We install ground-mounted solar farms and drive thousands of steel posts along straight rows. We need a tracked solar pile driving machine that one operator on foot can run, ready to enter production.

1. Volume: 60 machines a year.
2. Posts: steel sections up to 120 x 120 mm, 2.8 m long and 60 kg. The finished head may stand at any height from 0.5 m above ground upward.
3. Blows: 1,000 J each, at least 500 a minute.
4. Reach: the machine runs beside the row and sets posts with their centres up to 1.1 m outside its track. With the tracks standing still, the post position can be corrected by 400 mm across the row and 200 mm along it.
5. Slopes: it travels, stays stable and stands posts plumb on ground sloping up to 8 degrees in any direction.
6. Ground: mean pressure under 60 kPa. Working mass under 4.5 t. Travel at 3 km/h or more.
7. Access: the undercarriage with its guards passes a 2.1 m lane. For haulage the machine comes down to 3 m high; a hoist is available at the yard.
8. Positioning: it finds its points without pegs, using two satellite receivers with 5/8-11 UNC threads. Electrics are 12 V.
9. Safety: emergency stops at the controls, on both sides of the post-handling end and by radio. Guards follow ISO 13857. If power or the radio link is lost, every motion holds.
10. Environment: outdoor work in dust, rain and mud, with greasing and adjustment done on site.
11. Maker: a steel fabricator with its own machine shop. The laser table takes 1.5 x 3 m, and the press brake folds up to 1.25 m long.

The designer's answer:

**What the post and the ground ask for**

The post sets the height and the blow; the field sets everything under it. I plan for a working mass of 4,000 kg, or 39.2 kN. A rubber track 300 wide with 1,260 between its axles gives 39,200 / (2 x 300 x 1,260) = 52 kPa. A 250 track would give 62 and miss the limit.

The hardest structural case is the operator pressing the mast's foot on the ground until the mast-side track lifts. With the centre of mass about 0.26 m towards the mast, and turning about the other track, the force at the foot's tip is 39.2 x 0.96 / 2.57 = 14.6 kN. I take 14.7 and use that figure down the whole load path.

**Putting the mast beside the track**

A mast on the machine's end would make it turn in at every post. On the side, the machine just drives along the row. The price is an overhung load, so engine, side ballast and counterweight sit opposite. The two slabs there weigh about 170 and 62 kg.

Correcting position with the tracks alone would scuff the ground and rarely land within millimetres. I therefore stack short axes on the deck:

- A carriage traverses 260 along the row on two 70 mm bars.
- A slide frame rolls 10 degrees each way on it.
- A tube reaches 500 across the row.
- A cradle tilts the mast 10 degrees out and 51 in.
- The mast itself lifts 500 in the cradle.

The reach tube is 254 x 101.6 with 12.7 walls. Fully out, the foot's force acts 1,555 beyond the front guides: 22.9 kNm over about 259 cm³ is 88 MPa, before the outboard weight relieves it.

Rollers would run more freely than pads, but they dent tube walls and clog with mud. I choose greased bronze pads 50 across, twelve for the tube and twelve for the mast. Half are seated plainly. The others have M30 x 1.5 stems, so the fitter sets the play from outside to suit rolled and welded sizes, and sets it again as they wear.

All these axes use cylinders at 180 bar:

- **Roll** has two 50/30 cylinders, 225 to each side. They give (35.3 + 22.6) x 0.225 = 13 kNm, and the raised mast and hammer ask about 3 at 10 degrees.
- **Tilt** is worst with the mast fully in, where the lever is only 230. An 80 mm bore pushes 90 kN, so 20.8 kNm stands against roughly 11 with mast and carriage right up.
- **Holding** is by load-holding valves on these cylinders, so a burst hose does not release them.

**The mast and its long stroke**

Two channels, 127 deep, form the mast. The foot's force bends them with 14.7 x 0.56 = 8.2 kNm, or 41 MPa when both share it and up to 81 if one tip of the fork takes it all.

The hammer must travel 2,700. A direct cylinder of that stroke would be about 5.6 m long when extended, on a mast 3.35 m long. A 1,350 stroke with two pulleys and leaf chains doubles the travel, and at the top it stands little more than 0.1 m above the mast's head. It only lifts. Going down, the carriage's own 3.6 kN follows the post, and the hammer's mean recoil is 20.9 kg x 10.2 m/s x 540 / 60 = 1.9 kN. A powered pull-down isn't needed. A closed seat valve in the cylinder's base holds the carriage up, and opening it lets the carriage float on the post.

The foot is a fork that guides the post. Its ribs bolt on after the mast has passed through the cradle, because the foot is wider than the opening. For haulage the mast is spliced at 2,430: bolts and dowels come out, and a hoist lays the upper part back on two hinge pins.

**A hammer that strikes nine times a second**

A 300 kg drop weight needs 0.34 m of fall for 1,000 J, and that cannot be repeated 500 times a minute. I use a 21 kg piston, lifted by oil and fired by oil and nitrogen. A stroke of 96 would give only about 900 J, and the engine has little torque left for a larger pump section. I therefore make the stroke 115: at the same mean force a blow carries 900 x 115 / 96 = 1,078 J, and the piston strikes at 10.2 m/s. The ring above its upper land is 1,253 mm², so each blow takes 144 cm³. At 80 l/min that allows 555 blows a minute; I count on 540.

The gas room holds 1.54 l, of which the rising piston takes 0.40. Lifting it then asks about 170 bar with the nitrogen warm. A room of 1.31 l would ask about 186, over the relief's 180. Even with 1.54 l, only 10 bar remain for valve and hose, and their losses are still to be calculated.

Heads, seal housing and cylinder are stacked under four tie rods. At 180 bar the lower chamber pushes the joint apart with 18 x 8,820 mm² = 159 kN, or 198 MPa in the four 16 mm waists. The rods must be preloaded beyond that force to keep the joint shut; the preload and the rods' fatigue life have yet to be worked out. The bodies are turned. Cylinder and seal housing are 16MnCr5 with carburised, ground bores, because the piston runs directly in them. The heads are 42CrMo4; the valve head guides the piston too, so its piston bores are induction-hardened and ground. If there is no post under the tool, the piston's land enters a dashpot instead of hitting steel.

**Power, hoses and stops**

The 35 kW diesel gives 129 Nm at 2,600 rpm. The larger pump section, 33 cm³ at 180 bar, takes 95 Nm in theory and about 111 with losses. The controller therefore loads one section at a time.

Each track drive gives 2,000 Nm at a 142 mm pitch radius, or 14.1 kN. Turning on an 8 degree slope asks roughly 10.

The hammer's hoses arch over a 203 mm saddle and hang in a loop beside the mast, so they follow the carriage without a reel. The stop circuit runs through the console, a button station on one side of the mast, a box on the other, and the radio receiver. Any of them stops the engine and unloads the pump, and the tracks' spring brakes close.

**Building sixty a year**

At this volume I build the load-bearing frames from laser-cut plate and sawn section in S355, welded, with pivots bored in line afterwards. Castings would need patterns for sixty sets. The deck measures 1,650 by 1,720 and won't fit the laser table, so it is two welded halves. Its 1,600 lips are halved for the brake. Pivot pins are 42CrMo4, hardened and ground. Engine, pump, valves, cylinders, tracks and rollers are bought, and so are the electronics apart from the control board.

Assembly goes upward. The chassis gets its tracks, side ballast, engine and hood. Traverse, slide frame, reach tube and cradle follow. The lower mast drops into the cradle and the foot closes it from below. Carriage and upper mast come next, then the bench-built hammer, and last the tanks and electrics. The hood has a hinged door, the tanks have clean-out covers, and the greased joints have nipples.

**Check against the brief**

- Post size: met. The fork is 125 wide and the template's window 125 square. With the mast up, the lowest guide over the post's head is 3,165 above ground.
- Finished head height: met, down to about 0.13 m, where the guides under the template touch the ground.
- One operator: missed for heavy posts. One person can work the controls, but the machine has no winch or grab, so a 60 kg post needs a loader or a helper to stand it up. It must get a powered post winch that holds its load when power fails; its place and its pull on the mast have to be worked out.
- Blow energy: not shown. The calculated 900 x 115 / 96 = 1,078 J clears 1,000 by under a tenth and rests on an estimated 900. Pressures and losses during the stroke have to be worked out, then the blow measured.
- Blow rate: to be tested. By calculation it is about 540.
- Reach: met, 1,290 outside the track. Corrections: met, 500 and 260.
- Plumb on 8 degrees: met, 10 each way. Stability there at full reach: to be tested. I estimate the centre of mass 0.53 m from the middle, against 0.70 at the track's centre.
- Mean ground pressure: met, 52 kPa. The mast-side track carries more, about 71.
- Mass: met on estimate, 4,000 kg; to be weighed.
- Speed: met. 52 l/min through two 9 cm³ motors and 45:1 turns the sprockets at 64 rpm, or 3.4 km/h against 3. Travel on an 8 degree slope: to be tested, with 14.1 kN a track against roughly 10.
- Lane: met, 1,905 over the guards.
- Haulage height: met on the layout, about 2.64 m with the upper mast level; the fold is to be tried on the first machine.
- Receivers, 12 V and stop positions: met. The radio stop has its receiver on the machine, and its hand transmitter is bought with it as one set. Holding on lost power or a lost link: to be tested. So is finding the points without pegs.
- Guards: met at the engine's fan, which is 20 behind 6 mm slots where 10 is asked. Met too at the oil cooler's fan, where wide-set spokes would let a hand through: its guard has 6 mm slots at least 10 from the blades. The cooling behind them is to be tested. Missed at the mast, whose carriage and chains run open, so people must keep clear of them. The mast needs fixed guards at its back and, no farther out than the fork's tips, at its sides, with an interlocked gate round the post. Opened, the gate must stop the hammer and leave the feed only a slow creep under a held button, so that the operator can steady the post into the template. How the guards clear the cradle as the mast lifts has to be worked out.
- Dust, rain and mud: to be tested. Greasing and adjustment on site: met, by nipples, locknuts and shims.
- Laser table and press brake: met, with the deck and its lips in halves.
- Sixty a year: not shown; the welding and machining hours must be set against the shop's capacity.

The model that follows has neither the winch nor the mast's guards and gate yet. To do next:

1. Draw the mast's guards and the winch, then redo mass and stability with them; release waits for both.
2. Build one hammer and measure its energy and rate; release waits for this too.

Two weak spots remain, to be mended before release. A lowered mast can meet the ground if it is also tilted and rolled, and only the operator's care prevents it. The lift needs a position sensor, so that the controller blocks those moves until the mast is raised. The foot's bolts stand in clearance holes and may settle under the first hard push. Retightening won't cure that: ribs and rails need dowels sized for the 8.2 kNm.

design.py (build123d, millimetres) builds the pieces and their assembly, and ends with product, the parts list, where each made piece names the folder of its shop programs. Its other words: bodies: what moves as one, the first standing still; joins: how the copies of a body hold; joints: a tree, each at 0 in the pose drawn; stops: copies that meet at the end of a range; loops: pins that close a linkage; couples: gears, screws, belts and cables; rolls: how it runs on the floor; cables: drawn only; order: each copy with the way it comes from, and how far; show: about six seconds of the product at work; along: threaded on before the wire is fixed; yearly: how many are made in a year; spec: the ratings, loads, sizes and flows of such a product; drives: what moves each axis; tools: tool points with their payload. Part 1 of 6:

FILE: design.py
"""Tracked solar pile driver. X runs along the tracks, Y across them to the mast, Z up; U is X from the mast's middle plane."""

import functools
import math

from build123d import *


# Stock plate
T2, T3, T5, T6, T8, T10, T13, T16, T19, T25, T51, T102 = 2.28, 3.42, 4.76, 6.35, 7.94, 9.53, 12.7, 15.88, 19.05, 25.4, 50.8, 101.6
TUBE_WALL = 3.175
BEND_R = 4  # inside radius of sheet to T3
PLATE_BEND_R = 6  # and of T5
CLEAR = {3: 3.4, 5: 5.5, 6: 6.6, 8: 9, 10: 11, 12: 13.5, 16: 17.5, 20: 22, 24: 25}  # clearance holes; tapped holes are drawn at the thread's size
FITTED = {12: 12.2, 16: 16.5, 24: 24.5}  # for bolts whose shank carries the load
SIDES = (-1, 1)
# Decks, hood panels, door frame, cheeks, foot, upright and the tanks' and console's lids have their cut edges chamfered by machine, and small pieces are tumbled.
# The other cut edges are dressed by hand, with the welds, before paint. No edge break is drawn in the solids
EDGE_BREAK = 0.3

# Tracks
TRACK_Y, TRACK_W = 700, 300
LINK_PITCH, LINKS, TEETH = 52.5, 65, 17
PITCH_R = TEETH * LINK_PITCH / 2 / math.pi
AXLE_X = (LINKS - TEETH) * LINK_PITCH / 4  # sprocket at -X, idler at +X
BELT_IN, BELT_OUT, AXLE_Z = 132, 154, 169  # radii of the running face, the carcass and the tread
HORN_H, HORN_IN, HORN_OUT = 24, 16, 30
HUB_D, HUB_PCD, HUB_SCREWS = 160, 188, 8
MOTOR_D, MOTOR_PCD, MOTOR_SCREWS = 140, 175, 6
FRAME_HALF, FRAME_END, FRAME_LOW, FRAME_TOP = 97, 465, 70, 251  # inside half width; half length; heights
FRAME_OUT = FRAME_HALF + T19
ROLLER_D, ROLLER_XS = 110, (-370, -125, 120, 365)
ROLLER_Z = AXLE_Z - BELT_IN + ROLLER_D / 2
IDLER_AXLE, FORK_REACH = 40, 175
TENSIONER_X, TENSIONER_Z = 60, 192
HATCH_X, HATCH_Z, HATCH_W, HATCH_H, HATCH_SCREWS = 190, 205, 135, 85, 112
GUARD_D, GUARD_WALL, GUARD_R = 34.925, 4.763, 105
GUARD_X, GUARD_Y, GUARD_TIP, GUARD_Z = 860, 935, 580, 180
GUARD_FOOT_XS, GUARD_FOOT, GUARD_BOLTS = (-385, 330), 80, 48

# Chassis
DECK, DECK_HALF, DECK_REAR, DECK_END, FENDER_IN = 390, 860, -700, 800, 560
BEAM, BEAM_WALL, BEAM_R, BEAM_HALF, LEG_BEAM_X, END_BEAM_X = 101.6, 12.7, 15.875, 535, 380, 640
BEAM_Z = DECK - T19 - BEAM / 2
LIP_FLAT, LIP_DROP, LIP_R = 40, 32, 10
DECK_HOSE_HOLE, DECK_HOSE_D = (-215, 400), 90
LEDGE_X, LEDGE_YS = 850, (215, 820)  # for the tanks' outer feet
SLAB_X, SLAB_L, SLAB_H, SLAB_Y = 188, 640, 332, -850  # side ballast, behind the counterweight
SLAB_TAB_XS, SLAB_TAB_Z = (-220, 220), 45
WEIGHT_X, WEIGHT_Z, WEIGHT_L, WEIGHT_H, WEIGHT_R, WEIGHT_BOLTS = 250, 546, 580, 288, 105, (366, 190)
BALLAST_X, BALLAST_Y, BALLAST_L, BALLAST_W = -462, 442, 384, 496
BALLAST_TOP = DECK + T102
BALLAST_BOLTS = [(-470, 225), (-470, 470)]

# Cylinders: bore, rod, stroke, barrel, pin, width of the eyes, length closed less the stroke
TRAVERSE_RAM = (50, 30, 260, 60, 25, 30, 187)
ROLL_RAM = (50, 30, 85, 60, 25, 30, 187)
REACH_RAM = (50, 30, 500, 60, 25, 30, 187)
TILT_RAM = (80, 40, 380, 95, 35, 40, 254)
LIFT_RAM = (63, 35, 500, 75, 30, 40, 225)
FEED_RAM = (63, 40, 1350, 75, 30, 40, 250)
LUG_H, LUG_FOOT = 72, {25: 76, 30: 104}  # from a lug's foot to its pin; its width, by the pin
NARROW, WIDE = 16, 21  # half the gap between two lugs, for eyes 30 and 40 wide
PIN_PLAY, PIN_HEAD, PIN_END, CLIP_PLAY, END_PLAY = 0.08, 6, 7, 0.8, 0.5  # the end plays take up what welding leaves
CIRCLIP = {25: (23.9, 1.2, 1.3, 4.4, 3), 30: (28.6, 1.5, 1.6, 5, 3.5), 35: (33, 1.5, 1.6, 5.6, 3.9)}  # DIN 471: groove, ring, slot, lug, back

# Traverse
X0 = 295  # the mast's middle plane
TRAVERSE = (-230, 30)
BAR_D, BAR_YS, BAR_X0, BAR_L = 69.85, (-480, 600), -120, 630
BAR_Z = DECK + LUG_H
BAR_BORE, BAR_BUSH_D, SUPPORT_R = 70, 85, 60
BAR_SEAT_D, BAR_SEAT_DEEP, BAR_BOLT_L = 12.5, 10, 50  # each set bolt stands in a hole in the bar
SLEEVE_HALF, SLEEVE_END, STAND_LOW, STAND_TOP = 57, 120, 402, 545
TIE, TIE_WALL, TIE_R, TIE_U, TIE_Z = 76.2, 7.938, 12.7, 95, 520
TRAVERSE_PIN_U = 100
BUSH_FLANGE, PRESS, FLOAT = 5, 0.1, 0.5  # the rear bushes float, so that the bars need not be quite parallel

# Roll
ROLL = 10  # the cylinders bottom half a degree further on
ROLL_Z, PIVOT_D, PIVOT_BUSH_D, BOSS_D = 690, 60, 75, 101.6
ROLL_RAM_U, ROLL_RAM_Z = 225, 575
ROLL_RAM_TOP = ROLL_RAM_Z + ROLL_RAM[6] + 1.5 * ROLL_RAM[2]
KEEPER_DEEP, KEEPER_DROP, KEEPER_BOLTS = 6, 48, 60
ROLL_SHIM_T = T6  # two shims locate the front pivot; the rear one has none, and floats by as much each way

# Reach
REACH = (-125, 375)  # drawn in, the mast still tilts out clear of the mudguard and the guard rail
SLIDE_Z, SLIDE_W, SLIDE_H, SLIDE_FLANGE, SLIDE_Y0, SLIDE_Y1 = 850, 304.8, 152.4, 101.6, -838, 700
WALL = 12.7  # of all channels and the reach tube
TUBE_W, TUBE_H, TUBE_R, TUBE_Y0, TUBE_Y1 = 254, 101.6, 19.05, -440, 1055
HEAD_PLATE_L = 145
HAND_HOLE_Y, HAND_HOLE_D = -712, 90
REACH_GUIDE_YS, REACH_GUIDE_U = (-30, 665), 85
GUIDE_D, GUIDE_SPIGOT, GUIDE_LEAD, GUIDE_POCKET = 50, 20, 2, (14, 1.5)  # greased wear pads
GUIDE_PLAY, LADDER_PLAY = 0.5, 1.5  # a side on rolled faces; at the screws that bear on the welded mast's width
GUIDE_H = WALL - GUIDE_PLAY
GUIDE_SCREW, GUIDE_SCREW_L, GUIDE_HEAD, GUIDE_RELIEF, GUIDE_KEY = 30, 42, 8, 3, 20  # M30 x 1.5, for a pin spanner
REACH_BASE_Y = SLIDE_Y0 + LUG_H
REACH_PIN_Y = REACH_BASE_Y + REACH_RAM[6] + REACH_RAM[2] - REACH[0]

# Mast
MAST_Y, MAST_W, MAST_D, RAIL_FLANGE = 1285, 300, 127, 63.5
MAST_BACK, MAST_FRONT = MAST_Y - MAST_D / 2, MAST_Y + MAST_D / 2
MAST_FOOT, SPLICE_Z, MAST_TOP = 310, 2430, 3660
HINGE_AT, HINGE_R = (-102, 16), 30  # from the mast's axis and the splice
SPLICE_BOLTS, SPLICE_DOWEL_AT = [(y, z) for z in (-60, -24) for y in (-30, 30)], (0, -42)
SPLICE_DOWEL_D, SPLICE_DOWEL_L, RAIL_GREASE_Z = 12, 30, 2130
SPLICE_DOWEL_SEAT, SPLICE_DOWEL_HOLE = SPLICE_DOWEL_D - 0.02, SPLICE_DOWEL_D + 0.03  # tight in the plate, sliding in the rail
TIE_HALF, TIE_H, ANCHOR_TIE_H = 108, 100, 150
LIFT = (-280, 220)
LIFT_Y, LIFT_BASE_Z = MAST_BACK - T19 - LUG_H, 1275
LIFT_PIN_Z = LIFT_BASE_Z + LIFT_RAM[6] + LIFT_RAM[2] - LIFT[0]
FEED_Y, PULLEY_Z = MAST_BACK + LUG_H, 3725
FEED_BASE_Z = PULLEY_Z - FEED_RAM[6] - 2 * FEED_RAM[2]
CHAIN_R, CHAIN_D, PULLEY_W, PULLEY_BORE, WASHER_T = 55, 14, 34, 34, 2.5
CHAIN_U = (FEED_RAM[5] + PULLEY_W) / 2 + 0.2
PULLEY_OUT = CHAIN_U + PULLEY_W / 2 + 0.1
CHAIN_KEEPER_Z, CHAIN_KEEPER_BOLTS = CHAIN_R + CHAIN_D / 2 + 3, 26  # above the pulleys' pin
ANCHOR_Z, CARRIAGE_ANCHOR_Z = 2150, 3080
LOWER_TIE_ZS, ANCHOR_TIE_ZS = (370, 1250, 1700, ANCHOR_Z), (FEED_BASE_Z, LIFT_PIN_Z)
UPPER_TIE_ZS, UPPER_TIE_H = (2573, MAST_TOP - 25), 50
ANTENNA_BAR_D, ANTENNA_BAR_L, ANTENNA_Y, ANTENNA_Z, ANTENNA_U = 44.45, 1400, 1030, 2330, 680
ARM_BOLTS = [(y, -45) for y in (-30, 30)]  # from the mast's axis and the bar's height
STEM_H = 68
SADDLE_U, SADDLE_Y, SADDLE_Z, SADDLE_D, SADDLE_L = 375, 1250, 2320, 203.2, 80  # for compact hose that bends to R 100
HOSE_GUIDE_U, HOSE_GUIDE_Y, HOSE_GUIDE_Z, HOSE_GUIDE_D = 78, 1160, 2125, 40  # the feed's hose and leads go down through it
FOOT_NOSE, RIB_H, RIB_TIP, RIB_END = 100, 140, 25, 45  # the foot's and its ribs' ends lie beyond the post's axis
FOOT_BOLTS = [(y, z) for z in (35, 75, 115) for y in (-30, 30)]  # from the mast's axis and its lower end
BUFFER_U, BUFFER_D, BUFFER_H = 104, 60, 35  # in the rails, under the lower shoes

# Tilt and cradle
TILT = (-10, 51)
PIVOT_Y, CHEEK_R = 1110, 88
TILT_BASE, TILT_EYE = (140, 990), (1055, 1235)  # y, z
CRADLE_D, CRADLE_Z0, CRADLE_Z1 = 177.8, 690, 1780
CRADLE_HALF = MAST_W / 2 + 2 * WALL
CRADLE_BACK = MAST_Y - CRADLE_D / 2
CRADLE_GUIDE_ZS, CRADLE_GUIDE_U = (730, 1735), 136
CRADLE_PLATES = {"low": (690, 770), "middle": (1150, 1400), "top": (1540, 1780)}
NIPPLE_HOLE, HOSE_NOTCH = 22, (100, 150)  # to the back guides' nipples; half width and depth of the way for the feed's hose
CHEEK_CLAMP_HOLES = [(50, 90), (10, 440)]  # the cheek is held by these while it is bored
SHELF_Z, VALVE_SHELF_Z, VALVE_Y = 1315, 1580, 1020
VALVE_BOLTS = [(u, VALVE_Y) for u in (-120, 120)]
SHAFT_U0, SHAFT_U1, SHAFT_BOLT_U, CONSOLE_BOLT_U = -472, 215, 90, -415

# Carriage and hammer
POST_Y = 1765
CARRIAGE_Y, CARRIAGE_Z0, CARRIAGE_Z1, CHEEK_HALF = 1365, 3030, 3590, 81
TONGUE_U, TONGUE_Y = 65, 1235
SHOE_ZS, SHOE_L, SHOE_PLAY, SHOE_BOLTS, SHOE_TAPPED = (3080, 3540), 88, 0.75, 48, 30
SHOE_RAMP, SHOE_LEAD, SHOE_RELIEF, SHOE_SIDE_PLAY = (4, 14), 3, 10, 1.5  # the side play is set by shims
SHOE_W, SHOE_T = MAST_D - 2 * WALL - 2 * SHOE_PLAY, MAST_W / 2 - WALL - SHOE_SIDE_PLAY - TONGUE_U - T16 - T2
FRONT_HEAD_Z, FRONT_HEAD_D, FRONT_HEAD_L = 3200, 215, 250
FLATS_HALF, FLATS_LEAD = CHEEK_HALF - 0.2, 3
CLAMP_BOLTS = [(y, FRONT_HEAD_Z + z) for y in (-72, 72) for z in (40, 170)]  # through the front head
NOSE_BOLTS = [(200, 3468), (195, 3357)]
TEMPLATE_Z, TEMPLATE_L, TEMPLATE_BOLTS, POST_SIZE = 3028, 290, (-105, 105), 125
TEMPLATE_PITCH, TEMPLATE_ROWS = 55, 4
WINDOW_R, FUNNEL_H, FUNNEL_ANGLE, FINDER_H, FINDER_U = 8, 22, 30, 70, 45
FUNNEL_W = FUNNEL_H * math.tan(math.radians(FUNNEL_ANGLE))
UPRIGHT_Y, UPRIGHT_TOP, UPRIGHT_FLANGE, UPRIGHT_BOLTS = 126, 4400, 54, [(y, 3560) for y in (-40, 40)]
HAMMER_HEAD_D, BARREL_D, BARREL_Z, BARREL_L, SPIGOT, SPIGOT_FIT = 222, 127, 3629, 270, 12, 0.03
VALVE_HEAD_Z, VALVE_HEAD_L, GAS_HEAD_L, GAS_DOME = BARREL_Z + BARREL_L - SPIGOT, 220, 60, 59
ROD_PITCH, ROD_DEEP, ROD_L, ROD_WAIST, ROD_THREAD = 120, 36, 787, 16, 50
CUP_W, CUP_D, CUP_EDGE = 150, 200, 2  # across flats and corners
CUP_H, CUP_SOCKET, CUP_DEEP, CUP_PIN_D, CUP_PIN_L, CUP_PIN_Z = 72, 60, 30, 12, 80, 17

# Inside the hammer, oil under the lower land lifts the piston against nitrogen charged to 21 bar until that land uncovers the pilot groove.
# The spool rises and lets the pressure in above the upper land, and the piston fires. As it strikes, its waist drains the pilot groove
# and the spool drops. With 80 l/min at 140 bar the 21 kg piston strikes at 10.2 m/s: about 1,080 J, 540 times a minute.
# At 70 C and with 15 bar in the return it needs 170 bar to reach the groove
PISTON_Z, PISTON_L, PISTON_STROKE, PISTON_ROOM = 3405, 672, 115, 127
LAND_D, LOWER_STEM, UPPER_STEM, PISTON_WAIST = 78, 70, 67, 73
FIT, STEM_FIT, PISTON_BLEND = 0.06, 0.1, 2  # the lands guide the piston; the stems have room for the spigots' play
LOWER_LAND, UPPER_LAND = (239, 348), (413, 448)  # from the striking face
PILOT_GROOVE, DRAIN_GROOVE, TIMING_D = (128, 135), (154, 162), 84  # from the cylinder's foot
LOWER_ROOM_D, LOWER_ROOM_H, DASHPOT_D, DASHPOT_H = 104, 14, 78.1, 18  # the dashpot catches a blow without a post
UPPER_ROOM_Z, GAS_ROOM_D, GAS_ROOM_Z, GAS_DOME_D = 118, 124, 152, 108  # from the valve head's foot; the upper room carries the cylinder's bore on
GALLERY_R, GALLERY_D, GALLERY_ANGLES, PILOT_D, PILOT_ANGLE, DRAIN_ANGLE = 51, 12, (258.5, 281.5), 9, 325, 215
CYLINDER_CROSS, HEAD_CROSS = (5, 6, 6.5), (8, 9, 10)  # cross holes and their plugs' diameter and length; the narrow ones throttle the spool
CROSS_SPOT_D, CROSS_SPOT_DEEP, PLUG_SUNK = 12.7, 4, 0.2  # the valve head's cross holes start on spot faces; each plug lies just under its mouth
PILOT_Z, DRAIN_Z, DOWEL_D, DOWEL_L = 24, 135, 8, 20
SPOOL_Y, SPOOL_LOW_D, SPOOL_TOP_D, SPOOL_WAIST, SPOOL_FIT, SPOOL_LAND, SPOOL_FOOT, SPOOL_STROKE = -84, 25, 22, 11, 0.03, 20, 12, 18
SPOOL_PLUG_D, SPOOL_PLUG_L, SPOOL_OPENS = 30, 16, 7  # at rest the spool opens the working port to the return by so much
PRESSURE_Z, WORK_Z, RETURN_Z = 77, 108, 152
PORT_D, PORT_BORE, PORT_L, SPOT_D, SPOT_DEEP = 21, 19, 14, 31.5, 1.5  # G 1/2 to ISO 1179-1
TOOL_D, TOOL_BODY_D, TOOL_FLOAT, TOOL_Z, TOOL_BUSH_D, TOOL_BUSH_L, HOUSING_PILOT = 75, 86, 30, 3085, 95, 50, 96
RETAINER_D, RETAINER_Y, RETAINER_Z, TOOL_GREASE_Z = 25, 41, FRONT_HEAD_Z + 82, FRONT_HEAD_Z + 75
NOTCH_R, SHOULDER_BLEND, SHANK_BLEND, VENT_Z = 13, 2.5, 4, FRONT_HEAD_Z + 200

# Hood; its panels stand outward of these faces
HOOD_X0, HOOD_X1, HOOD_Y, HOOD_HALF, HOOD_H, BEVEL = -683, -142, -340, 513, 778, 100
HOOD_MID = (HOOD_X0 + BEVEL + HOOD_X1) / 2
SLOT_H, SLOT_PITCH, SLOT_LOW = 14, 37.6, 108
DOOR_SLOTS, SIDE_SLOTS = (5, 15, 122, 153), (2, 18, 170, 202)  # columns, rows, length, pitch
DOOR_HINGE_Y, DOOR_HINGE_OUT, DOOR_HINGE_ZS, DOOR_HINGE_SCREWS = 392, 7, (130, 560), [(12, -18), (12, 18)]
SERVICE_Y, SERVICE_W, SERVICE_H = -310, 826, 668  # the opening to the slide, behind its guard
SERVICE_SCREWS = [(s * (SERVICE_W / 2 + 15), z) for s in SIDES for z in (40, 300, 685)]
GUARD_SLOTS, GUARD_SLOT_H = (5, 15, 122, 153), 8  # ISO 13857 asks 20 mm behind such a slot, and the fan is 95 away
HOSE_SLOT, ROWS_OVER_HOSES = (316, 534, 40), 6  # width, height, radius: open below, so that the hood lifts off the hoses
HANDLE_Z, HANDLE_L, LATCH_Y, LATCH_Z, LATCH_DEEP = 62, 130, 145, 47, 13.5
HOOD_TAB_X, HOOD_TAB_Z = 190, 28  # the other two bolts are in the posts
RADIATOR_Y, RADIATOR_CAP_AT, RADIATOR_CAP_D = -839, (-400, -811), 62  # the filler stands through the roof
SILENCER_X, SILENCER_Z, SILENCER_D, SILENCER_Y0, SILENCER_Y1 = -300, 1265, 140, -750, -400
BAND_YS, PIPE_D, PIPE_R, PIPE_Y, PIPE_Z = (-658, -455), 41.275, 76, -285, 1000
ENGINE_X, ENGINE_Y, CRANK_Z, FAN_Z, MOUNT_H = -412, -439, 225, 390, 30  # the fan runs 20 from the radiator's core
MOUNTS = [(x, y) for x in (-165, 165) for y in (-170, 170)]
SUMP_DRAIN, SHROUD_D, CRANK_PULLEY_D = (-76, -41), 392, 130
FAN_GUARD_Y, FAN_GUARD_DEEP, FAN_GUARD_SLOT, FAN_GUARD_PITCH = -282, 26, 6, 9  # ISO 13857 asks 10 mm behind such a slot, and the fan is 20 away
PUMP_Y, PUMP_BOLTS = ENGINE_Y + 400, 146  # SAE B flange
RADIATOR_BOLTS = [(x, y) for x in (-510, -230) for y in (-762, -708)]

# Tanks: corners in plan
OIL_TANK, OIL_TANK_H = [(540, -848), (680, -848), (800, -759), (800, 343), (540, 343)], 480
FUEL_TANK, FUEL_TANK_H = [(628, 352), (800, 352), (800, 835), (628, 835)], 697
OIL_TANK_BOLTS, FUEL_TANK_BOLTS = [(517, -300), (517, 130), (570, 366), (823, 250)], [(x, y) for x in (605, 823) for y in (420, 790)]
FILTER_AT, FILLER_AT, FUEL_CAP_AT, FLANGE_BOLTS = (615, -762), (655, -585), (714, 770), (112, 76)
SUCTION_Y, LEAK_Y, FEED_DRAIN_Y, FUEL_OUT_Y, FUEL_BACK_Y = PUMP_Y + 70, 200, 275, 490, 735
OUTLET_Z, OUTLET_D, OUTLET_HOLE, G1 = 44, 50, 28, 33.2
SUCTION_BORE, SUCTION_HOSE, SUCTION_BOLTS = 47, 51, (77.8, 42.9)  # SAE 2 inch flange, ISO 6162-1: 132 l/min flow at 1.3 m/s
DRAINS, DRAIN_HOLE, BAFFLE_Y = [(745, -300), (745, 470)], 70, -400  # oil, fuel
COVERS, COVER_WINDOW = [(670, -60), (714, 540)], (90, 230)  # oil, fuel
COVER_BOLTS = [(x, y) for x in (-60, 60) for y in (-130, 0, 130)]

# Oil cooler
COOLER_U, COOLER_Y, COOLER_W, COOLER_T, COOLER_TOP, COOLER_CAP = 82, -440, 414, 128, 1368, 89
COOLER_Z = SLIDE_Z + SLIDE_H / 2 + T8
COOLER_FOOT_BOLTS = [(u, y) for u in (-100, 100) for y in (-240, 240)]
COOLER_BOLTS = (60, 240)
COOLER_PORT_Z, COOLER_PIPE_D, COOLER_PIPE_OUT, COOLER_PIPE_LOW = 300, 42, 42, 30  # the outlet, and its pipe down the near side

# Enclosures: width, depth, length
CABINET, CABINET_X, CABINET_Y = (295, 147, 393), -503, 342
CONSOLE, CONSOLE_U, CONSOLE_Y, CONSOLE_Z = (220, 205, 325), -800, 1165, 757
PANEL, PANEL_Y, PANEL_Z = (170, 70, 420), 1385, 1285
LID_INSET, GLAND_D, GLAND_HOLE, GLAND_PITCH = 25, 32, 32.5, 12
PANEL_BOLTS = [(1335, z) for z in (1420, 1660)]
BOARD_L, BOARD_W, BOARD_T, BOARD_Z, STANDOFF_H = 160, 100, 1.6, 300, 10
BOARD_HOLES = [(x, y) for x in (-75, 75) for y in (-45, 45)] + [(-35, 28), (11, 28)]  # two of them behind the terminals
TERMINAL_XS = {"supply": 60, "fan": 44, "beacon": 30, "modem": 16, "lamps": -1, "valves": -18, "console": -35, "engine": -56}
RELAY_AT, MODEM_AT, SENSOR_AT, UNIT_SCREWS = (-60, 150), (60, 150), (20, 255), 80
FUSE_AT, AERIAL_AT = (118, 150), (100, 70)
SWITCH_HOLE, CLINCH_HOLE = 22.3, 8.7
STICKS_AT, STOP_AT, TABLET_AT, TABLET_SCREWS = [(66, 65), (66, 260)], (66, 162), (-35, 162), 150  # on the console's lid
KEY_AT, LAMPS_AT = (105, 205), [(-25, 80), (-105, 125)]  # on the cabinet's lid
CABINET_GLANDS, CONSOLE_GLAND, PANEL_GLAND = [(x, 55) for x in (-80, 0, 80)], (50, 280), 200
BUTTON_PITCH, STATION_STOP_Z = 60, 295
STOP_BOX, STOP_BOX_AT, STOP_BOX_SCREWS = (68, 53), (1325, 1480), [(-25, -25), (25, 25)]  # width and depth; y and z on the cradle's far side
SUN_HOOD_SLOT = (40, 16)
SUN_HOOD_Z, SUN_HOOD_SCREWS, SUN_HOOD_LEAN, PENDANT_SCREWS = 180, 240, 50, (60, 300)
BATTERY_AT, BATTERY_BOLTS, BATTERY_L, BATTERY_W, BATTERY_H = (-462, 598), 345, 315, 175, 190
BATTERY_POSTS = [(BATTERY_AT[0] + s * 125, BATTERY_AT[1] - 58) for s in SIDES]
BANK_AT, BANK_BOLTS, BANK_SECTIONS, BANK_PORT_ZS = (-350, 345), 276, (-40, -4, 32, 68, 104), (45, 88)
BANK_INLETS = [(-104, -22), (-104, 22), (-74, 0)]  # pressure, return in, return out


# ---------------------------------------------------------------- features

def outline(*corners, mode=Mode.ADD):
    """A polygon in the open sketch; a third number rounds that corner."""
    area = sum(a[0] * b[1] - b[0] * a[1] for a, b in zip(corners, corners[1:] + corners[:1]))
    face = Face(Wire.make_polygon([c[:2] for c in (corners if area > 0 else corners[::-1])]))
    for x, y, radius in (c for c in corners if len(c) > 2):
        face = face.fillet_2d(radius, [face.vertices().sort_by_distance((x, y, 0))[0]])
    add(face, mode=mode)


def mirrored(*half):
    """Corners right of the sketch's Y axis, followed by their mirror images."""
    return (*half, *((-c[0], *c[1:]) for c in half[::-1]))


def holes(d, *centres):
    with Locations(*centres):
        Circle(d / 2, mode=Mode.SUBTRACT)


def window(x0, x1, y0, y1, radius):
    with Locations(((x0 + x1) / 2, (y0 + y1) / 2)):
        RectangleRounded(x1 - x0, y1 - y0, radius, mode=Mode.SUBTRACT)


def thick(t):
    extrude(amount=t / 2, both=True)


def block(x0, x1, y0, y1, z0, z1, mode=Mode.ADD):
    with Locations((x0, y0, z0)):
        Box(x1 - x0, y1 - y0, z1 - z0, align=Align.MIN, mode=mode)


def rod(d, start, way, length, mode=Mode.ADD):
    with Locations(Plane(start, z_dir=way)):
        Cylinder(d / 2, length, align=(Align.CENTER, Align.CENTER, Align.MIN), mode=mode)


def drill(d, start, way, depth):
    rod(d, start, way, depth, Mode.SUBTRACT)


def grease_way(start, way, depth):
    """Tapped M8 x 1 for a nipple."""
    drill(8, start, way, 12)
    drill(7, start, way, depth)


def hexagon(across, start, way, length, mode=Mode.ADD):
    extrude(Plane(start, z_dir=way) * Face(Wire.make_polygon([polar(across / math.sqrt(3), 60 * k) for k in range(6)])), length, way, mode=mode)


def turned(*profile, mode=Mode.ADD):
    """Revolves corners (diameter, z) about Z; a third number rounds that corner."""
    face = Face(Wire.make_polygon([(c[0] / 2, 0, c[1]) for c in profile]))
    for d, z, radius in (c for c in profile if len(c) > 2):
        face = face.fillet_2d(radius, [face.vertices().sort_by_distance((d / 2, 0, z))[0]])
    revolve(face, Axis.Z, mode=mode)


def prism(corners, way, mode=Mode.ADD):
    """A flat polygon in space, drawn out along a vector."""
    extrude(Face(Wire.make_polygon(corners)), Vector(way).length, Vector(way).normalized(), mode=mode)


def polar(radius, degrees):
    return radius * math.cos(math.radians(degrees)), radius * math.sin(math.radians(degrees))


def bolt_circle(d, count, start=0):
    return [polar(d / 2, start + 360 * k / count) for k in range(count)]


def grid(x, y):
    return [(a * x / 2, b * y / 2) for a in SIDES for b in SIDES]


def folded(corners, t, radius=BEND_R):
    """Section of a bent sheet whose outside runs through the corners, with the metal on their left."""
    ways = [(Vector(b) - Vector(a)).normalized() for a, b in zip(corners, corners[1:])]
    lefts = [Vector(-w.Y, w.X) for w in ways]
    skins = []
    for depth in (0, t):
        edges, last = [], Vector(corners[0]) + lefts[0] * depth
        for k, corner in enumerate(corners[1:-1]):
            turn = math.atan2(ways[k].cross(ways[k + 1]).Z, ways[k].dot(ways[k + 1]))
            back = (radius + t * (turn > 0)) * math.tan(abs(turn) / 2)
            start, end = Vector(corner) - ways[k] * back + lefts[k] * depth, Vector(corner) + ways[k + 1] * back + lefts[k + 1] * depth
            edges += [Edge.make_line(last, start), Edge.make_tangent_arc(start, ways[k], end)]
            last = end
        skins.append([*edges, Edge.make_line(last, Vector(corners[-1]) + lefts[-1] * depth)])
    return Face(Wire([*skins[0], Edge.make_line(skins[0][-1] @ 1, skins[1][-1] @ 1), *skins[1], Edge.make_line(skins[1][0] @ 0, skins[0][0] @ 0)]))


def channel(web, flange):
    """Section of a channel with its back on the sketch's X axis."""
    outline(*mirrored((web / 2, 0), (web / 2, flange), (web / 2 - WALL, flange), (web / 2 - WALL, WALL)))


def hollow_section(w, h, wall, radius):
    RectangleRounded(w, h, radius)
    RectangleRounded(w - 2 * wall, h - 2 * wall, radius - wall, mode=Mode.SUBTRACT)


def slots(columns, rows, length, pitch, height=SLOT_H, first=0):
    with Locations((0, SLOT_LOW + (first + rows - 1) * SLOT_PITCH / 2)), GridLocations(pitch, SLOT_PITCH, columns, rows - first):
        SlotOverall(length, height, mode=Mode.SUBTRACT)


EAST, WEST, NORTH, SOUTH, UP, DOWN = (1, 0, 0), (-1, 0, 0), (0, 1, 0), (0, -1, 0), (0, 0, 1), (0, 0, -1)


# ---------------------------------------------------------------- undercarriage

def track_plate_outline():
    """Side of a track frame, with the slot for the idler's axle and the rollers' holes."""
    nose, slot = AXLE_X + IDLER_AXLE, IDLER_AXLE / 2 + 0.25
    outline((-FRAME_END, FRAME_LOW), (FRAME_END, FRAME_LOW), (nose, AXLE_Z - 52, 10), (nose, AXLE_Z - slot), (AXLE_X - 60, AXLE_Z - slot, 8),
            (AXLE_X - 60, AXLE_Z + slot, 8), (nose, AXLE_Z + slot), (nose, AXLE_Z + 52, 10), (FRAME_END, FRAME_TOP), (-FRAME_END, FRAME_TOP))
    holes(CLEAR[16], *[(x, ROLLER_Z) for x in ROLLER_XS])


def make_track_outer_plate():
    with BuildPart() as plate:
        with BuildSketch():
            track_plate_outline()
            window(HATCH_X - 42, HATCH_X + 42, HATCH_Z - 32, HATCH_Z + 32, 10)  # to the tensioner's grease valve
            holes(8, *[(HATCH_X + s * HATCH_SCREWS / 2, HATCH_Z) for s in SIDES])
            holes(12, *[(x + s * GUARD_BOLTS / 2, GUARD_Z - 30) for x in GUARD_FOOT_XS for s in SIDES])
        thick(T19)
    return plate.part


def make_track_inner_plate():
    with BuildPart() as plate:
        with BuildSketch():
            track_plate_outline()
            outline((-AXLE_X, FRAME_LOW), (-FRAME_END, FRAME_LOW), (-FRAME_END, FRAME_TOP), (-AXLE_X, FRAME_TOP))
            with Locations((-AXLE_X, AXLE_Z)):
                Circle(MOTOR_PCD / 2 + 26)
                holes(MOTOR_D + 0.5, (0, 0))
                holes(CLEAR[12], *bolt_circle(MOTOR_PCD, MOTOR_SCREWS))
        thick(T19)
    return plate.part


def make_track_top_plate():
    with BuildPart() as plate:
        with BuildSketch():
            Rectangle(2 * FRAME_END, 2 * FRAME_HALF + T19)
        thick(T16)
    return plate.part


def make_tensioner_bulkhead():
    with BuildPart() as plate:
        with BuildSketch():
            outline(*mirrored((FRAME_HALF, -45), (FRAME_HALF, FRAME_TOP - TENSIONER_Z)))
            holes(CLEAR[24], (0, 0))
        thick(T19)
    return plate.part


def make_track_hatch():
    with BuildPart() as plate:
        with BuildSketch():
            RectangleRounded(HATCH_W, HATCH_H, 8)
            holes(CLEAR[8], *[(s * HATCH_SCREWS / 2, 0) for s in SIDES])
        thick(T3)
    return plate.part


def make_sprocket():
    root, tip = BELT_IN - 0.1, BELT_OUT - 2
    with BuildPart() as sprocket:
        with BuildSketch() as wheel:
            teeth = [90 + 360 * k / TEETH for k in range(TEETH)]
            outline(*[c for a in teeth for c in (polar(root - 1, a - 5.2), polar(tip, a - 1.9), polar(tip, a + 1.9), polar(root - 1, a + 5.2))])
            Circle(root)
            fillet([v for v in wheel.vertices() if math.hypot(v.X, v.Y) < root + 1 and abs(v.Y) > 1e-3], 4)
            holes(HUB_D + 0.3, (0, 0))
            holes(CLEAR[12], *bolt_circle(HUB_PCD, HUB_SCREWS))
        thick(T25)
    return sprocket.part


GUARD_PATH = [(-GUARD_X, GUARD_TIP - GUARD_Y, 0), (-GUARD_X, 0, 0), (GUARD_X, 0, 0), (GUARD_X, GUARD_TIP - GUARD_Y, 0)]


def make_guard_rail():
    with BuildPart() as rail:
        with BuildLine() as path:
            FilletPolyline(*GUARD_PATH, radius=GUARD_R)
        with BuildSketch(Plane(GUARD_PATH[0], z_dir=NORTH)):
            Circle(GUARD_D / 2)
            holes(GUARD_D - 2 * GUARD_WALL, (0, 0))
        sweep(path=path.line)
    return rail.part


GUARD_FOOT_Y = TRACK_Y + FRAME_OUT
GUARD_ARM_L = GUARD_Y - GUARD_D / 2 - GUARD_FOOT_Y - T10


def make_guard_arm():
    with BuildPart() as plate:
        with BuildSketch():
            Rectangle(GUARD_FOOT - 16, GUARD_ARM_L)
        thick(T13)
    return plate.part


def make_guard_foot():
    with BuildPart() as plate:
        with BuildSketch():
            outline(*mirrored((GUARD_FOOT / 2 + 4, -50, 8), (GUARD_FOOT / 2 + 4, 22, 8)))
            holes(CLEAR[12], *[(s * GUARD_BOLTS / 2, -30) for s in SIDES])
        thick(T10)
    return plate.part


def link_place(s):
    """Where the track is at s along its pitch line, with Y outward."""
    run, wrap = 2 * AXLE_X, math.pi * PITCH_R
    if s < run:
        return Location((s - AXLE_X, 0), 180)
    if s < run + wrap:
        return Location((AXLE_X, 0), 180 + math.degrees((s - run) / PITCH_R))
    if s < 2 * run + wrap:
        return Location((AXLE_X - (s - run - wrap), 0), 0)
    return Location((-AXLE_X, 0), math.degrees((s - 2 * run - wrap) / PITCH_R))


def make_track():
    links, gaps = ([link_place((k + half) * LINK_PITCH) for k in range(LINKS)] for half in (0, 0.5))
    with BuildPart() as track:
        with BuildSketch():
            SlotCenterToCenter(2 * AXLE_X, 2 * BELT_OUT)
            SlotCenterToCenter(2 * AXLE_X, 2 * BELT_IN, mode=Mode.SUBTRACT)
        thick(TRACK_W)
        for side, row in zip(SIDES, (links, gaps)):  # two staggered rows of tread bars, and the guide horns
            with BuildSketch(Plane.XY.offset(side * HORN_IN)):
                with Locations(row), Locations((0, (BELT_OUT + AXLE_Z) / 2 - 1)):
                    Trapezoid(38, AXLE_Z - BELT_OUT + 2, 72)
            extrude(amount=side * (TRACK_W / 2 - HORN_IN))
            with BuildSketch(Plane.XY.offset(side * HORN_IN)):
                with Locations(links), Locations((0, BELT_IN - HORN_H / 2 + 1)):
                    Trapezoid(24, HORN_H + 2, 76, rotation=180)
            extrude(amount=side * (HORN_OUT - HORN_IN))
        with BuildSketch():  # the sprocket's teeth reach through between the steel links
            with Locations(gaps), Locations((0, PITCH_R)):
                Rectangle(27, 32)
        extrude(amount=HORN_IN - 2, both=True, mode=Mode.SUBTRACT)
    return track.part


def make_travel_motor():
    """Z points outward, from the middle of the track."""
    seat = -FRAME_HALF
    with BuildPart() as case:
        turned((0, seat - 125), (MOTOR_D - 16, seat - 125), (MOTOR_D, seat - 115), (MOTOR_D, seat), (200, seat), (200, seat + 24), (170, seat + 36), (80, seat + 36), (80, 20), (110, 20), (110, 40), (0, 40))
        block(-45, 45, -45, 45, seat - 160, seat - 125)  # brake valve
        for side in SIDES:
            hexagon(24, (45, side * 22, seat - 143), EAST, 12)
        hexagon(19, (0, 0, seat - 160), DOWN, 10)  # case drain
        for x, y in bolt_circle(MOTOR_PCD, MOTOR_SCREWS):
            drill(12, (x, y, seat), UP, 22)
    return case.part


def make_travel_hub():
    back, face = 36.5 - FRAME_HALF, -T25 / 2
    with BuildPart() as hub:
        turned((80.1, back), (170, back), (170, face - 20), (212, face - 20), (212, face), (HUB_D - 0.1, face), (HUB_D - 0.1, 96), (HUB_D - 16, 105), (0, 105), (0, 40.2), (110.1, 40.2), (110.1, 19.8), (80.1, 19.8))
        for x, y in bolt_circle(HUB_PCD, HUB_SCREWS):
            drill(12, (x, y, face), DOWN, 20)
        for side in SIDES:
            hexagon(19, (0, side * 45, 105), UP, 6)  # oil plugs
    return hub.part


def make_roller_shell():
    with BuildPart() as shell:
        half = [(ROLLER_D - 6, 75), (ROLLER_D, 72), (ROLLER_D, HORN_OUT + 6), (58, HORN_OUT + 2)]
        turned((36.1, 75), *half, *[(d, -z) for d, z in half[::-1]], (36.1, -75))
    return shell.part


def make_roller_axle():
    with BuildPart() as axle:
        half = [(16, FRAME_HALF - 32), (16, FRAME_HALF), (44, FRAME_HALF), (62, 90), (62, 75.2), (36, 75.2)]
        turned((0, FRAME_HALF - 32), *half, *[(d, -z) for d, z in half[::-1]], (0, 32 - FRAME_HALF))
    return axle.part


def make_idler_wheel():
    with BuildPart() as wheel:
        half = [(90, 61.8), (90, 20), (130, 9), (2 * BELT_IN - 50, 9), (2 * BELT_IN - 40, HORN_IN - 1.5), (2 * BELT_IN - 0.2, HORN_IN - 1.5)]
        turned((IDLER_AXLE + 0.1, 61.8), *half, *[(d, -z) for d, z in half[::-1]], (IDLER_AXLE + 0.1, -61.8))
    return wheel.part


def make_idler_fork():
    half = FRAME_HALF - 0.5
    with BuildPart() as fork:
        block(-FORK_REACH, 30, -30, 30, -half, half)
        block(25 - FORK_REACH, 30, -30, 30, -62, 62, Mode.SUBTRACT)
        block(-FORK_REACH, 25 - FORK_REACH, -30, 60, -half, half)
        Cylinder(IDLER_AXLE / 2, 2 * FRAME_OUT)
        drill(24, (-FORK_REACH, TENSIONER_Z - AXLE_Z, 0), EAST, 25)
    return fork.part


TENSIONER_L = AXLE_X - FORK_REACH - TENSIONER_X - T19 / 2


def make_tensioner():
    with BuildPart() as unit:
        turned((0, -48), (24, -48), (24, 0), (72, 0), (72, 130), (88, 130), (88, 142), (40, 142), (40, TENSIONER_L - 12), (88, TENSIONER_L - 12), (88, TENSIONER_L), (24, TENSIONER_L), (24, TENSIONER_L + 22), (0, TENSIONER_L + 22))
    return unit.part


def make_recoil_spring():
    with BuildPart() as spring:
        turned((52, 142), (86, 142), (86, TENSIONER_L - 12), (52, TENSIONER_L - 12))
    return spring.part


# ---------------------------------------------------------------- chassis

def make_cross_beam():
    with BuildPart() as beam:
        with BuildSketch():
            hollow_section(BEAM, BEAM, BEAM_WALL, BEAM_R)
        extrude(amount=2 * BEAM_HALF)
    return beam.part


def make_chassis_leg():
    frame, top, low = TRACK_Y - FRAME_OUT, BEAM_Z + 30, BEAM_Z - 34
    with BuildPart() as plate:
        with BuildSketch():
            outline((260, low), (frame - 50, 115, 30), (frame, 115), (frame, FRAME_TOP - 20), (BEAM_HALF - 10, low), (BEAM_HALF - 10, top), (260, top))
        thick(T19)
    return plate.part


def make_deck(side):
    """One half of the deck, with the mudguard's ear."""
    # The seam between the halves keeps each on the laser's table
    def here(points):
        return [p for p in points if side * p[1] > 0]

    with BuildPart() as plate:
        with BuildSketch():
            ledge = [(DECK_END, LEDGE_YS[0] - 30), (LEDGE_X, LEDGE_YS[0], 15), (LEDGE_X, LEDGE_YS[1], 15), (DECK_END, LEDGE_YS[1] + 30)] if side > 0 else []
            corners = [(DECK_REAR, 0), (DECK_END, 0), *ledge, (DECK_END, DECK_HALF), (-DECK_END, DECK_HALF), (-DECK_END, FENDER_IN, 20), (DECK_REAR, FENDER_IN, 20)]
            outline(*[(c[0], side * c[1], *c[2:]) for c in corners])
            holes(12, *here(OIL_TANK_BOLTS + FUEL_TANK_BOLTS))
            holes(DRAIN_HOLE, *here(DRAINS))
            if side < 0:
                holes(10, *[(ENGINE_X + x, ENGINE_Y + y) for x, y in MOUNTS], *RADIATOR_BOLTS)
                holes(DRAIN_HOLE, (ENGINE_X + SUMP_DRAIN[0], ENGINE_Y + SUMP_DRAIN[1]))
            else:
                holes(16, *BALLAST_BOLTS)
                holes(DECK_HOSE_D, DECK_HOSE_HOLE)
        thick(T19)
    return plate.part


def make_near_deck():
    return make_deck(-1)


def make_far_deck():
    return make_deck(1)


def make_mudguard_lip():
    # Half the deck's length, for the brake's bed
    with BuildPart() as lip:
        extrude(folded([(LIP_FLAT + LIP_DROP, -LIP_DROP), (LIP_FLAT, 0), (0, 0)], T6, LIP_R), DECK_END / 2, UP, both=True)
    return lip.part


def make_lug(pin):
    radius = pin / 2 + 19.5
    with BuildPart() as plate:
        with BuildSketch():
            outline(*mirrored((LUG_FOOT[pin] / 2, -LUG_H), (radius, 0)))
            Circle(radius)
            holes(pin, (0, 0))
        thick(T19)
    return plate.part


def make_small_lug():
    return make_lug(25)


def make_large_lug():
    return make_lug(30)


def make_bar_support():
    with BuildPart() as plate:
        with BuildSketch():
            outline(*mirrored((SUPPORT_R + 10, -LUG_H), (SUPPORT_R, 20), (25, SUPPORT_R)))
            holes(BAR_BORE, (0, 0))
        thick(T25)
        drill(12, (0, SUPPORT_R, 0), SOUTH, SUPPORT_R)
    return plate.part


def make_ballast_tab():
    with BuildPart() as plate:
        with BuildSketch():
            outline(*mirrored((45, -SLAB_TAB_Z), (45, 35, 15)))
            holes(CLEAR[16], (0, 0))
        thick(T16)
    return plate.part


def make_hood_tab():
    with BuildPart() as plate:
        with BuildSketch():
            outline(*mirrored((25, -HOOD_TAB_Z), (25, 16, 8)))
            holes(8, (0, 0))
        thick(T8)
    return plate.part


def make_cabinet_guard():
    with BuildPart() as plate:
        with BuildSketch():
            outline((0, 0), (320, 0), (130, 195, 60), (105, 275, 60), (15, 360), (0, 360))
        thick(T8)
    return plate.part


def make_side_ballast():
    with BuildPart() as slab:
        with BuildSketch():
            outline(*mirrored((SLAB_L / 2, 0), (SLAB_L / 2, SLAB_H)))
        thick(T102)
        for x, y in grid(*WEIGHT_BOLTS):
            drill(20, (WEIGHT_X - SLAB_X + x, WEIGHT_Z - DECK + y, T102 / 2), DOWN, 45)
        for x in SLAB_TAB_XS:
            drill(16, (x, SLAB_TAB_Z, -T102 / 2), UP, 36)
    return slab.part


def make_counterweight():
    with BuildPart() as slab:
        with BuildSketch():
            RectangleRounded(WEIGHT_L, WEIGHT_H, WEIGHT_R)
            holes(CLEAR[20], *grid(*WEIGHT_BOLTS))
        thick(T51)
    return slab.part


CABINET_BOLTS = [(CABINET_X - 80, CABINET_Y + s * 90) for s in SIDES]


def make_deck_ballast():
    with BuildPart() as slab:
        with BuildSketch():
            RectangleRounded(BALLAST_L, BALLAST_W, 20)
            holes(CLEAR[16], *[(x - BALLAST_X, y - BALLAST_Y) for x, y in BALLAST_BOLTS])
        thick(T102)
        seats = [(10, *p) for p in CABINET_BOLTS] + [(8, BATTERY_AT[0] + s * BATTERY_BOLTS / 2, BATTERY_AT[1]) for s in SIDES] + [(10, BANK_AT[0], BANK_AT[1] + s * BANK_BOLTS / 2) for s in SIDES]
        for d, x, y in seats:
            drill(d, (x - BALLAST_X, y - BALLAST_Y, T102 / 2), DOWN, 26)
    return slab.part


# ---------------------------------------------------------------- pins, bushes and guides

def make_pin(d, grip):
    """A cylinder's pin, from under its head; greased through its middle."""
    groove, _, slot = CIRCLIP[d][:3]
    shank, clip, end = d - PIN_PLAY, grip + CLIP_PLAY, grip + PIN_END
    with BuildPart() as pin:
        turned((0, -PIN_HEAD), (d + 4, -PIN_HEAD), (d + 6, 1 - PIN_HEAD), (d + 6, 0), (shank, 0), (shank, clip), (groove, clip), (groove, clip + slot), (shank, clip + slot), (shank, end - 1), (shank - 2, end), (0, end))
        grease_way((0, 0, -PIN_HEAD), UP, PIN_HEAD + grip / 2 - 1)
        drill(4, (d / 2, 0, grip / 2 - 5), WEST, d / 2)
    return pin.part


PIN_SIZES = {"Short pin": (25, 2 * (NARROW + T19)), "Long pin": (25, 2 * (SLEEVE_HALF + T19)), "Reach pin": (25, TUBE_H),
             "Mast pin": (30, 2 * (WIDE + T19)), "Pulley pin": (30, 2 * (PULLEY_OUT + WASHER_T)), "Tilt pin": (35, 2 * (WIDE + T19)), "Hinge pin": (25, 2 * T19)}  # diameter, grip


def make_short_pin():
    return make_pin(*PIN_SIZES["Short pin"])


def make_long_pin():
    return make_pin(*PIN_SIZES["Long pin"])


def make_reach_pin():
    return make_pin(*PIN_SIZES["Reach pin"])


def make_mast_pin():
    return make_pin(*PIN_SIZES["Mast pin"])


def make_pulley_pin():
    return make_pin(*PIN_SIZES["Pulley pin"])


def make_tilt_pin():
    return make_pin(*PIN_SIZES["Tilt pin"])


def make_hinge_pin():
    return make_pin(*PIN_SIZES["Hinge pin"])


def make_sleeve(outside, bore, length, lead=1):
    """A plain ring about its middle, with lead-ins."""
    z = length / 2
    with BuildPart() as sleeve:
        turned((bore, lead - z), (bore + 2 * lead, -z), (outside - 2 * lead, -z), (outside, lead - z), (outside, z - lead), (outside - 2 * lead, z), (bore + 2 * lead, z), (bore, z - lead))
    return sleeve.part


def make_tube(d, wall, length):
    with BuildPart() as tube:
        with BuildSketch():
            Circle(d / 2)
            holes(d - 2 * wall, (0, 0))
        thick(length)
    return tube.part

ROLL_SPACER_L, REACH_BOSS_L, SPACER_D = SLEEVE_HALF - NARROW + 0.5, TUBE_H / 2 - NARROW + 0.5, 38.1
ROLL_SPACER_D, NOSE_SPACER_WALL = 49, 7.938


def make_roll_spacer():
    """Welded to the stand, it carries the pin right up to the cylinder's eye."""
    return make_sleeve(ROLL_SPACER_D, 25, ROLL_SPACER_L, 0.5)


def make_reach_boss():
    return make_sleeve(SPACER_D - 0.3, 25, REACH_BOSS_L, 0.5)


def make_flanged_bush(bore, outside):
    """From under its flange. Pressing closes the bore by the interference; a groove leads the grease round to its hole."""
    d, bore, flange, middle = outside + PRESS, bore + PRESS, outside + 13, T25 / 2
    with BuildPart() as bush:
        turned((bore, 1 - BUSH_FLANGE), (bore + 2, -BUSH_FLANGE), (flange, -BUSH_FLANGE), (flange, 0), (d, 0), (d, middle - 2.5), (outside - 2, middle - 2.5), (outside - 2, middle + 2.5), (d, middle + 2.5),
               (d, T25 - 1), (d - 2, T25), (bore + 2, T25), (bore, T25 - 1))
        drill(4, (d / 2, 0, middle), WEST, d / 2)
    return bush.part


def make_traverse_bush():
    return make_flanged_bush(BAR_BORE, BAR_BUSH_D)


def make_floating_bush():
    return make_flanged_bush(BAR_BORE + FLOAT, BAR_BUSH_D)


def make_pivot_bush():
    return make_flanged_bush(PIVOT_D, PIVOT_BUSH_D)


def keeper_groove(z):
    turned((PIVOT_D - 2 * KEEPER_DEEP, z), (PIVOT_D + 2, z), (PIVOT_D + 2, z + T8 + 0.3), (PIVOT_D - 2 * KEEPER_DEEP, z + T8 + 0.3), mode=Mode.SUBTRACT)


def make_roll_pin():
    d, half = PIVOT_D - PIN_PLAY, SLEEVE_HALF + T19
    with BuildPart() as pin:
        turned((0, -half - 3), (d - 4, -half - 3), (d, -half - 1), (d, half + 17), (d - 2, half + 18), (0, half + 18))
        keeper_groove(half - 0.15)
        grease_way((0, 0, half + 18), DOWN, 84)
        drill(4, (PIVOT_D / 2, 0, 14), WEST, PIVOT_D / 2)
    return pin.part


def make_keeper():
    with BuildPart() as plate:
        with BuildSketch():
            outline(*mirrored((KEEPER_BOLTS / 2 + 18, -KEEPER_DROP - 17, 6), (KEEPER_BOLTS / 2 + 18, KEEPER_DEEP - PIVOT_D / 2 - 0.3, 6)))
            holes(CLEAR[10], *[(s * KEEPER_BOLTS / 2, -KEEPER_DROP) for s in SIDES])
        thick(T8)
    return plate.part


def guide_face():
    """Corners of a guide's sliding face, from the middle of its grease pocket to the rim of its ramp."""
    d, deep = GUIDE_POCKET
    return (0, deep), (d, deep), (d, 0), (GUIDE_D - 2 * GUIDE_LEAD, 0), (GUIDE_D, GUIDE_LEAD)


def make_fixed_guide():
    """From its sliding face. Its back is relieved for the channel's root."""
    d, top = GUIDE_SPIGOT - 0.1, GUIDE_H + WALL
    with BuildPart() as guide:
        turned(*guide_face(), (GUIDE_D, GUIDE_H - 5), (GUIDE_D - 10, GUIDE_H), (d, GUIDE_H), (d, top - 1), (d - 2, top), (0, top))
        grease_way((0, 0, top), DOWN, top)
    return guide.part


def make_set_guide():
    """From its sliding face. It is screwed home from inside; once the slide is in, it is set from outside to whatever size that has."""
    d, top, neck, runout = GUIDE_SCREW, GUIDE_SCREW_L, GUIDE_SCREW - GUIDE_RELIEF, GUIDE_HEAD + GUIDE_RELIEF
    with BuildPart() as guide:
        turned(*guide_face(), (GUIDE_D, GUIDE_HEAD - 3), (GUIDE_D - 6, GUIDE_HEAD), (neck, GUIDE_HEAD), (neck, runout), (d, runout), (d, top - 1), (d - 2, top), (0, top))
        grease_way((0, 0, top), DOWN, top)
        for side in SIDES:
            drill(4, (side * GUIDE_KEY / 2, 0, top), DOWN, 8)
    return guide.part


# ---------------------------------------------------------------- traverse and slide frame

BAR_SEATS = [(0, BAR_D / 2, z) for z in (T25 / 2, BAR_L - T25 / 2)]


def make_traverse_bar():
    with BuildPart() as bar:
        rod(BAR_D, (0, 0, 0), UP, BAR_L)
        for mouth in BAR_SEATS:
            drill(BAR_SEAT_D, mouth, SOUTH, BAR_SEAT_DEEP)
    return bar.part


def make_stand(wings):
    """A side of the traverse carriage, about the roll axis; the front ones have wings for the roll cylinders."""
    half, low, ram = SLEEVE_END + T25 + 8, STAND_LOW - ROLL_Z, ROLL_RAM_Z - ROLL_Z
    flank = [(half, ram - 40, 20), (ROLL_RAM_U + 38, ram - 40, 30), (ROLL_RAM_U + 38, ram + 36, 30)] if wings else [(half, ram, 30)]
    with BuildPart() as plate:
        with BuildSketch():
            outline(*mirrored((half, low), *flank, (42, 60, 40)))
            holes(PIVOT_D, (0, 0))
            holes(10, *[(s * KEEPER_BOLTS / 2, -KEEPER_DROP) for s in SIDES])
            if wings:
                holes(25, *[(s * ROLL_RAM_U, ram) for s in SIDES])
        thick(T19)
    return plate.part


def make_front_stand():
    return make_stand(True)


def make_rear_stand():
    return make_stand(False)


def make_bush_plate():
    with BuildPart() as plate:
        with BuildSketch():
            outline(*mirrored((SLEEVE_HALF, STAND_LOW - BAR_Z), (SLEEVE_HALF, STAND_TOP - BAR_Z)))
            holes(BAR_BUSH_D, (0, 0))
        thick(T25)
        grease_way((0, STAND_TOP - BAR_Z, 0), SOUTH, STAND_TOP - BAR_Z)
    return plate.part


TIE_L = BAR_YS[1] - BAR_YS[0] - 2 * (SLEEVE_HALF + T19)


def make_traverse_tie():
    with BuildPart() as tube:
        with BuildSketch():
            hollow_section(TIE, TIE, TIE_WALL, TIE_R)
        extrude(amount=TIE_L)
    return tube.part


def guide_seats(side, set_x, y, zs):
    """Mouth and way of the guides' holes in a channel: in the flange at set_x, in the other flange, and in the web, which is set on the right only."""
    way, web = math.copysign(1, set_x), [((0, 0, z), NORTH) for z in zs]
    return {"set": [((set_x, y, z), (-way, 0, 0)) for z in zs] + web * (side > 0), "fixed": [((-set_x, y, z), (way, 0, 0)) for z in zs] + web * (side < 0)}


def guide_holes(seats):
    for kind, d in (("set", GUIDE_SCREW), ("fixed", GUIDE_SPIGOT)):
        for mouth, way in seats[kind]:
            drill(d, mouth, way, WALL)


def slide_guide_seats(side):
    return guide_seats(side, -side * SLIDE_H / 2, SLIDE_W / 2 - REACH_GUIDE_U, [y - SLIDE_Y0 for y in REACH_GUIDE_YS])


def make_slide_channel(side):
    """Its top flange lies at -side X. The guides on top and at +U are the ones that are set."""
    top = -side
    with BuildPart() as bar:
        with BuildSketch():
            channel(SLIDE_H, SLIDE_FLANGE)
        extrude(amount=SLIDE_Y1 - SLIDE_Y0)
        guide_holes(slide_guide_seats(side))
        for u, y in COOLER_FOOT_BOLTS[2:]:
            drill(10, (top * SLIDE_H / 2, SLIDE_W / 2 - u, COOLER_Y + y - SLIDE_Y0), (-top, 0, 0), WALL)
        if side < 0:  # to the reach cylinder's hoses
            drill(HAND_HOLE_D, (0, 0, HAND_HOLE_Y - SLIDE_Y0), NORTH, WALL)
    return bar.part


def make_left_slide_channel():
    return make_slide_channel(-1)


def make_right_slide_channel():
    return make_slide_channel(1)
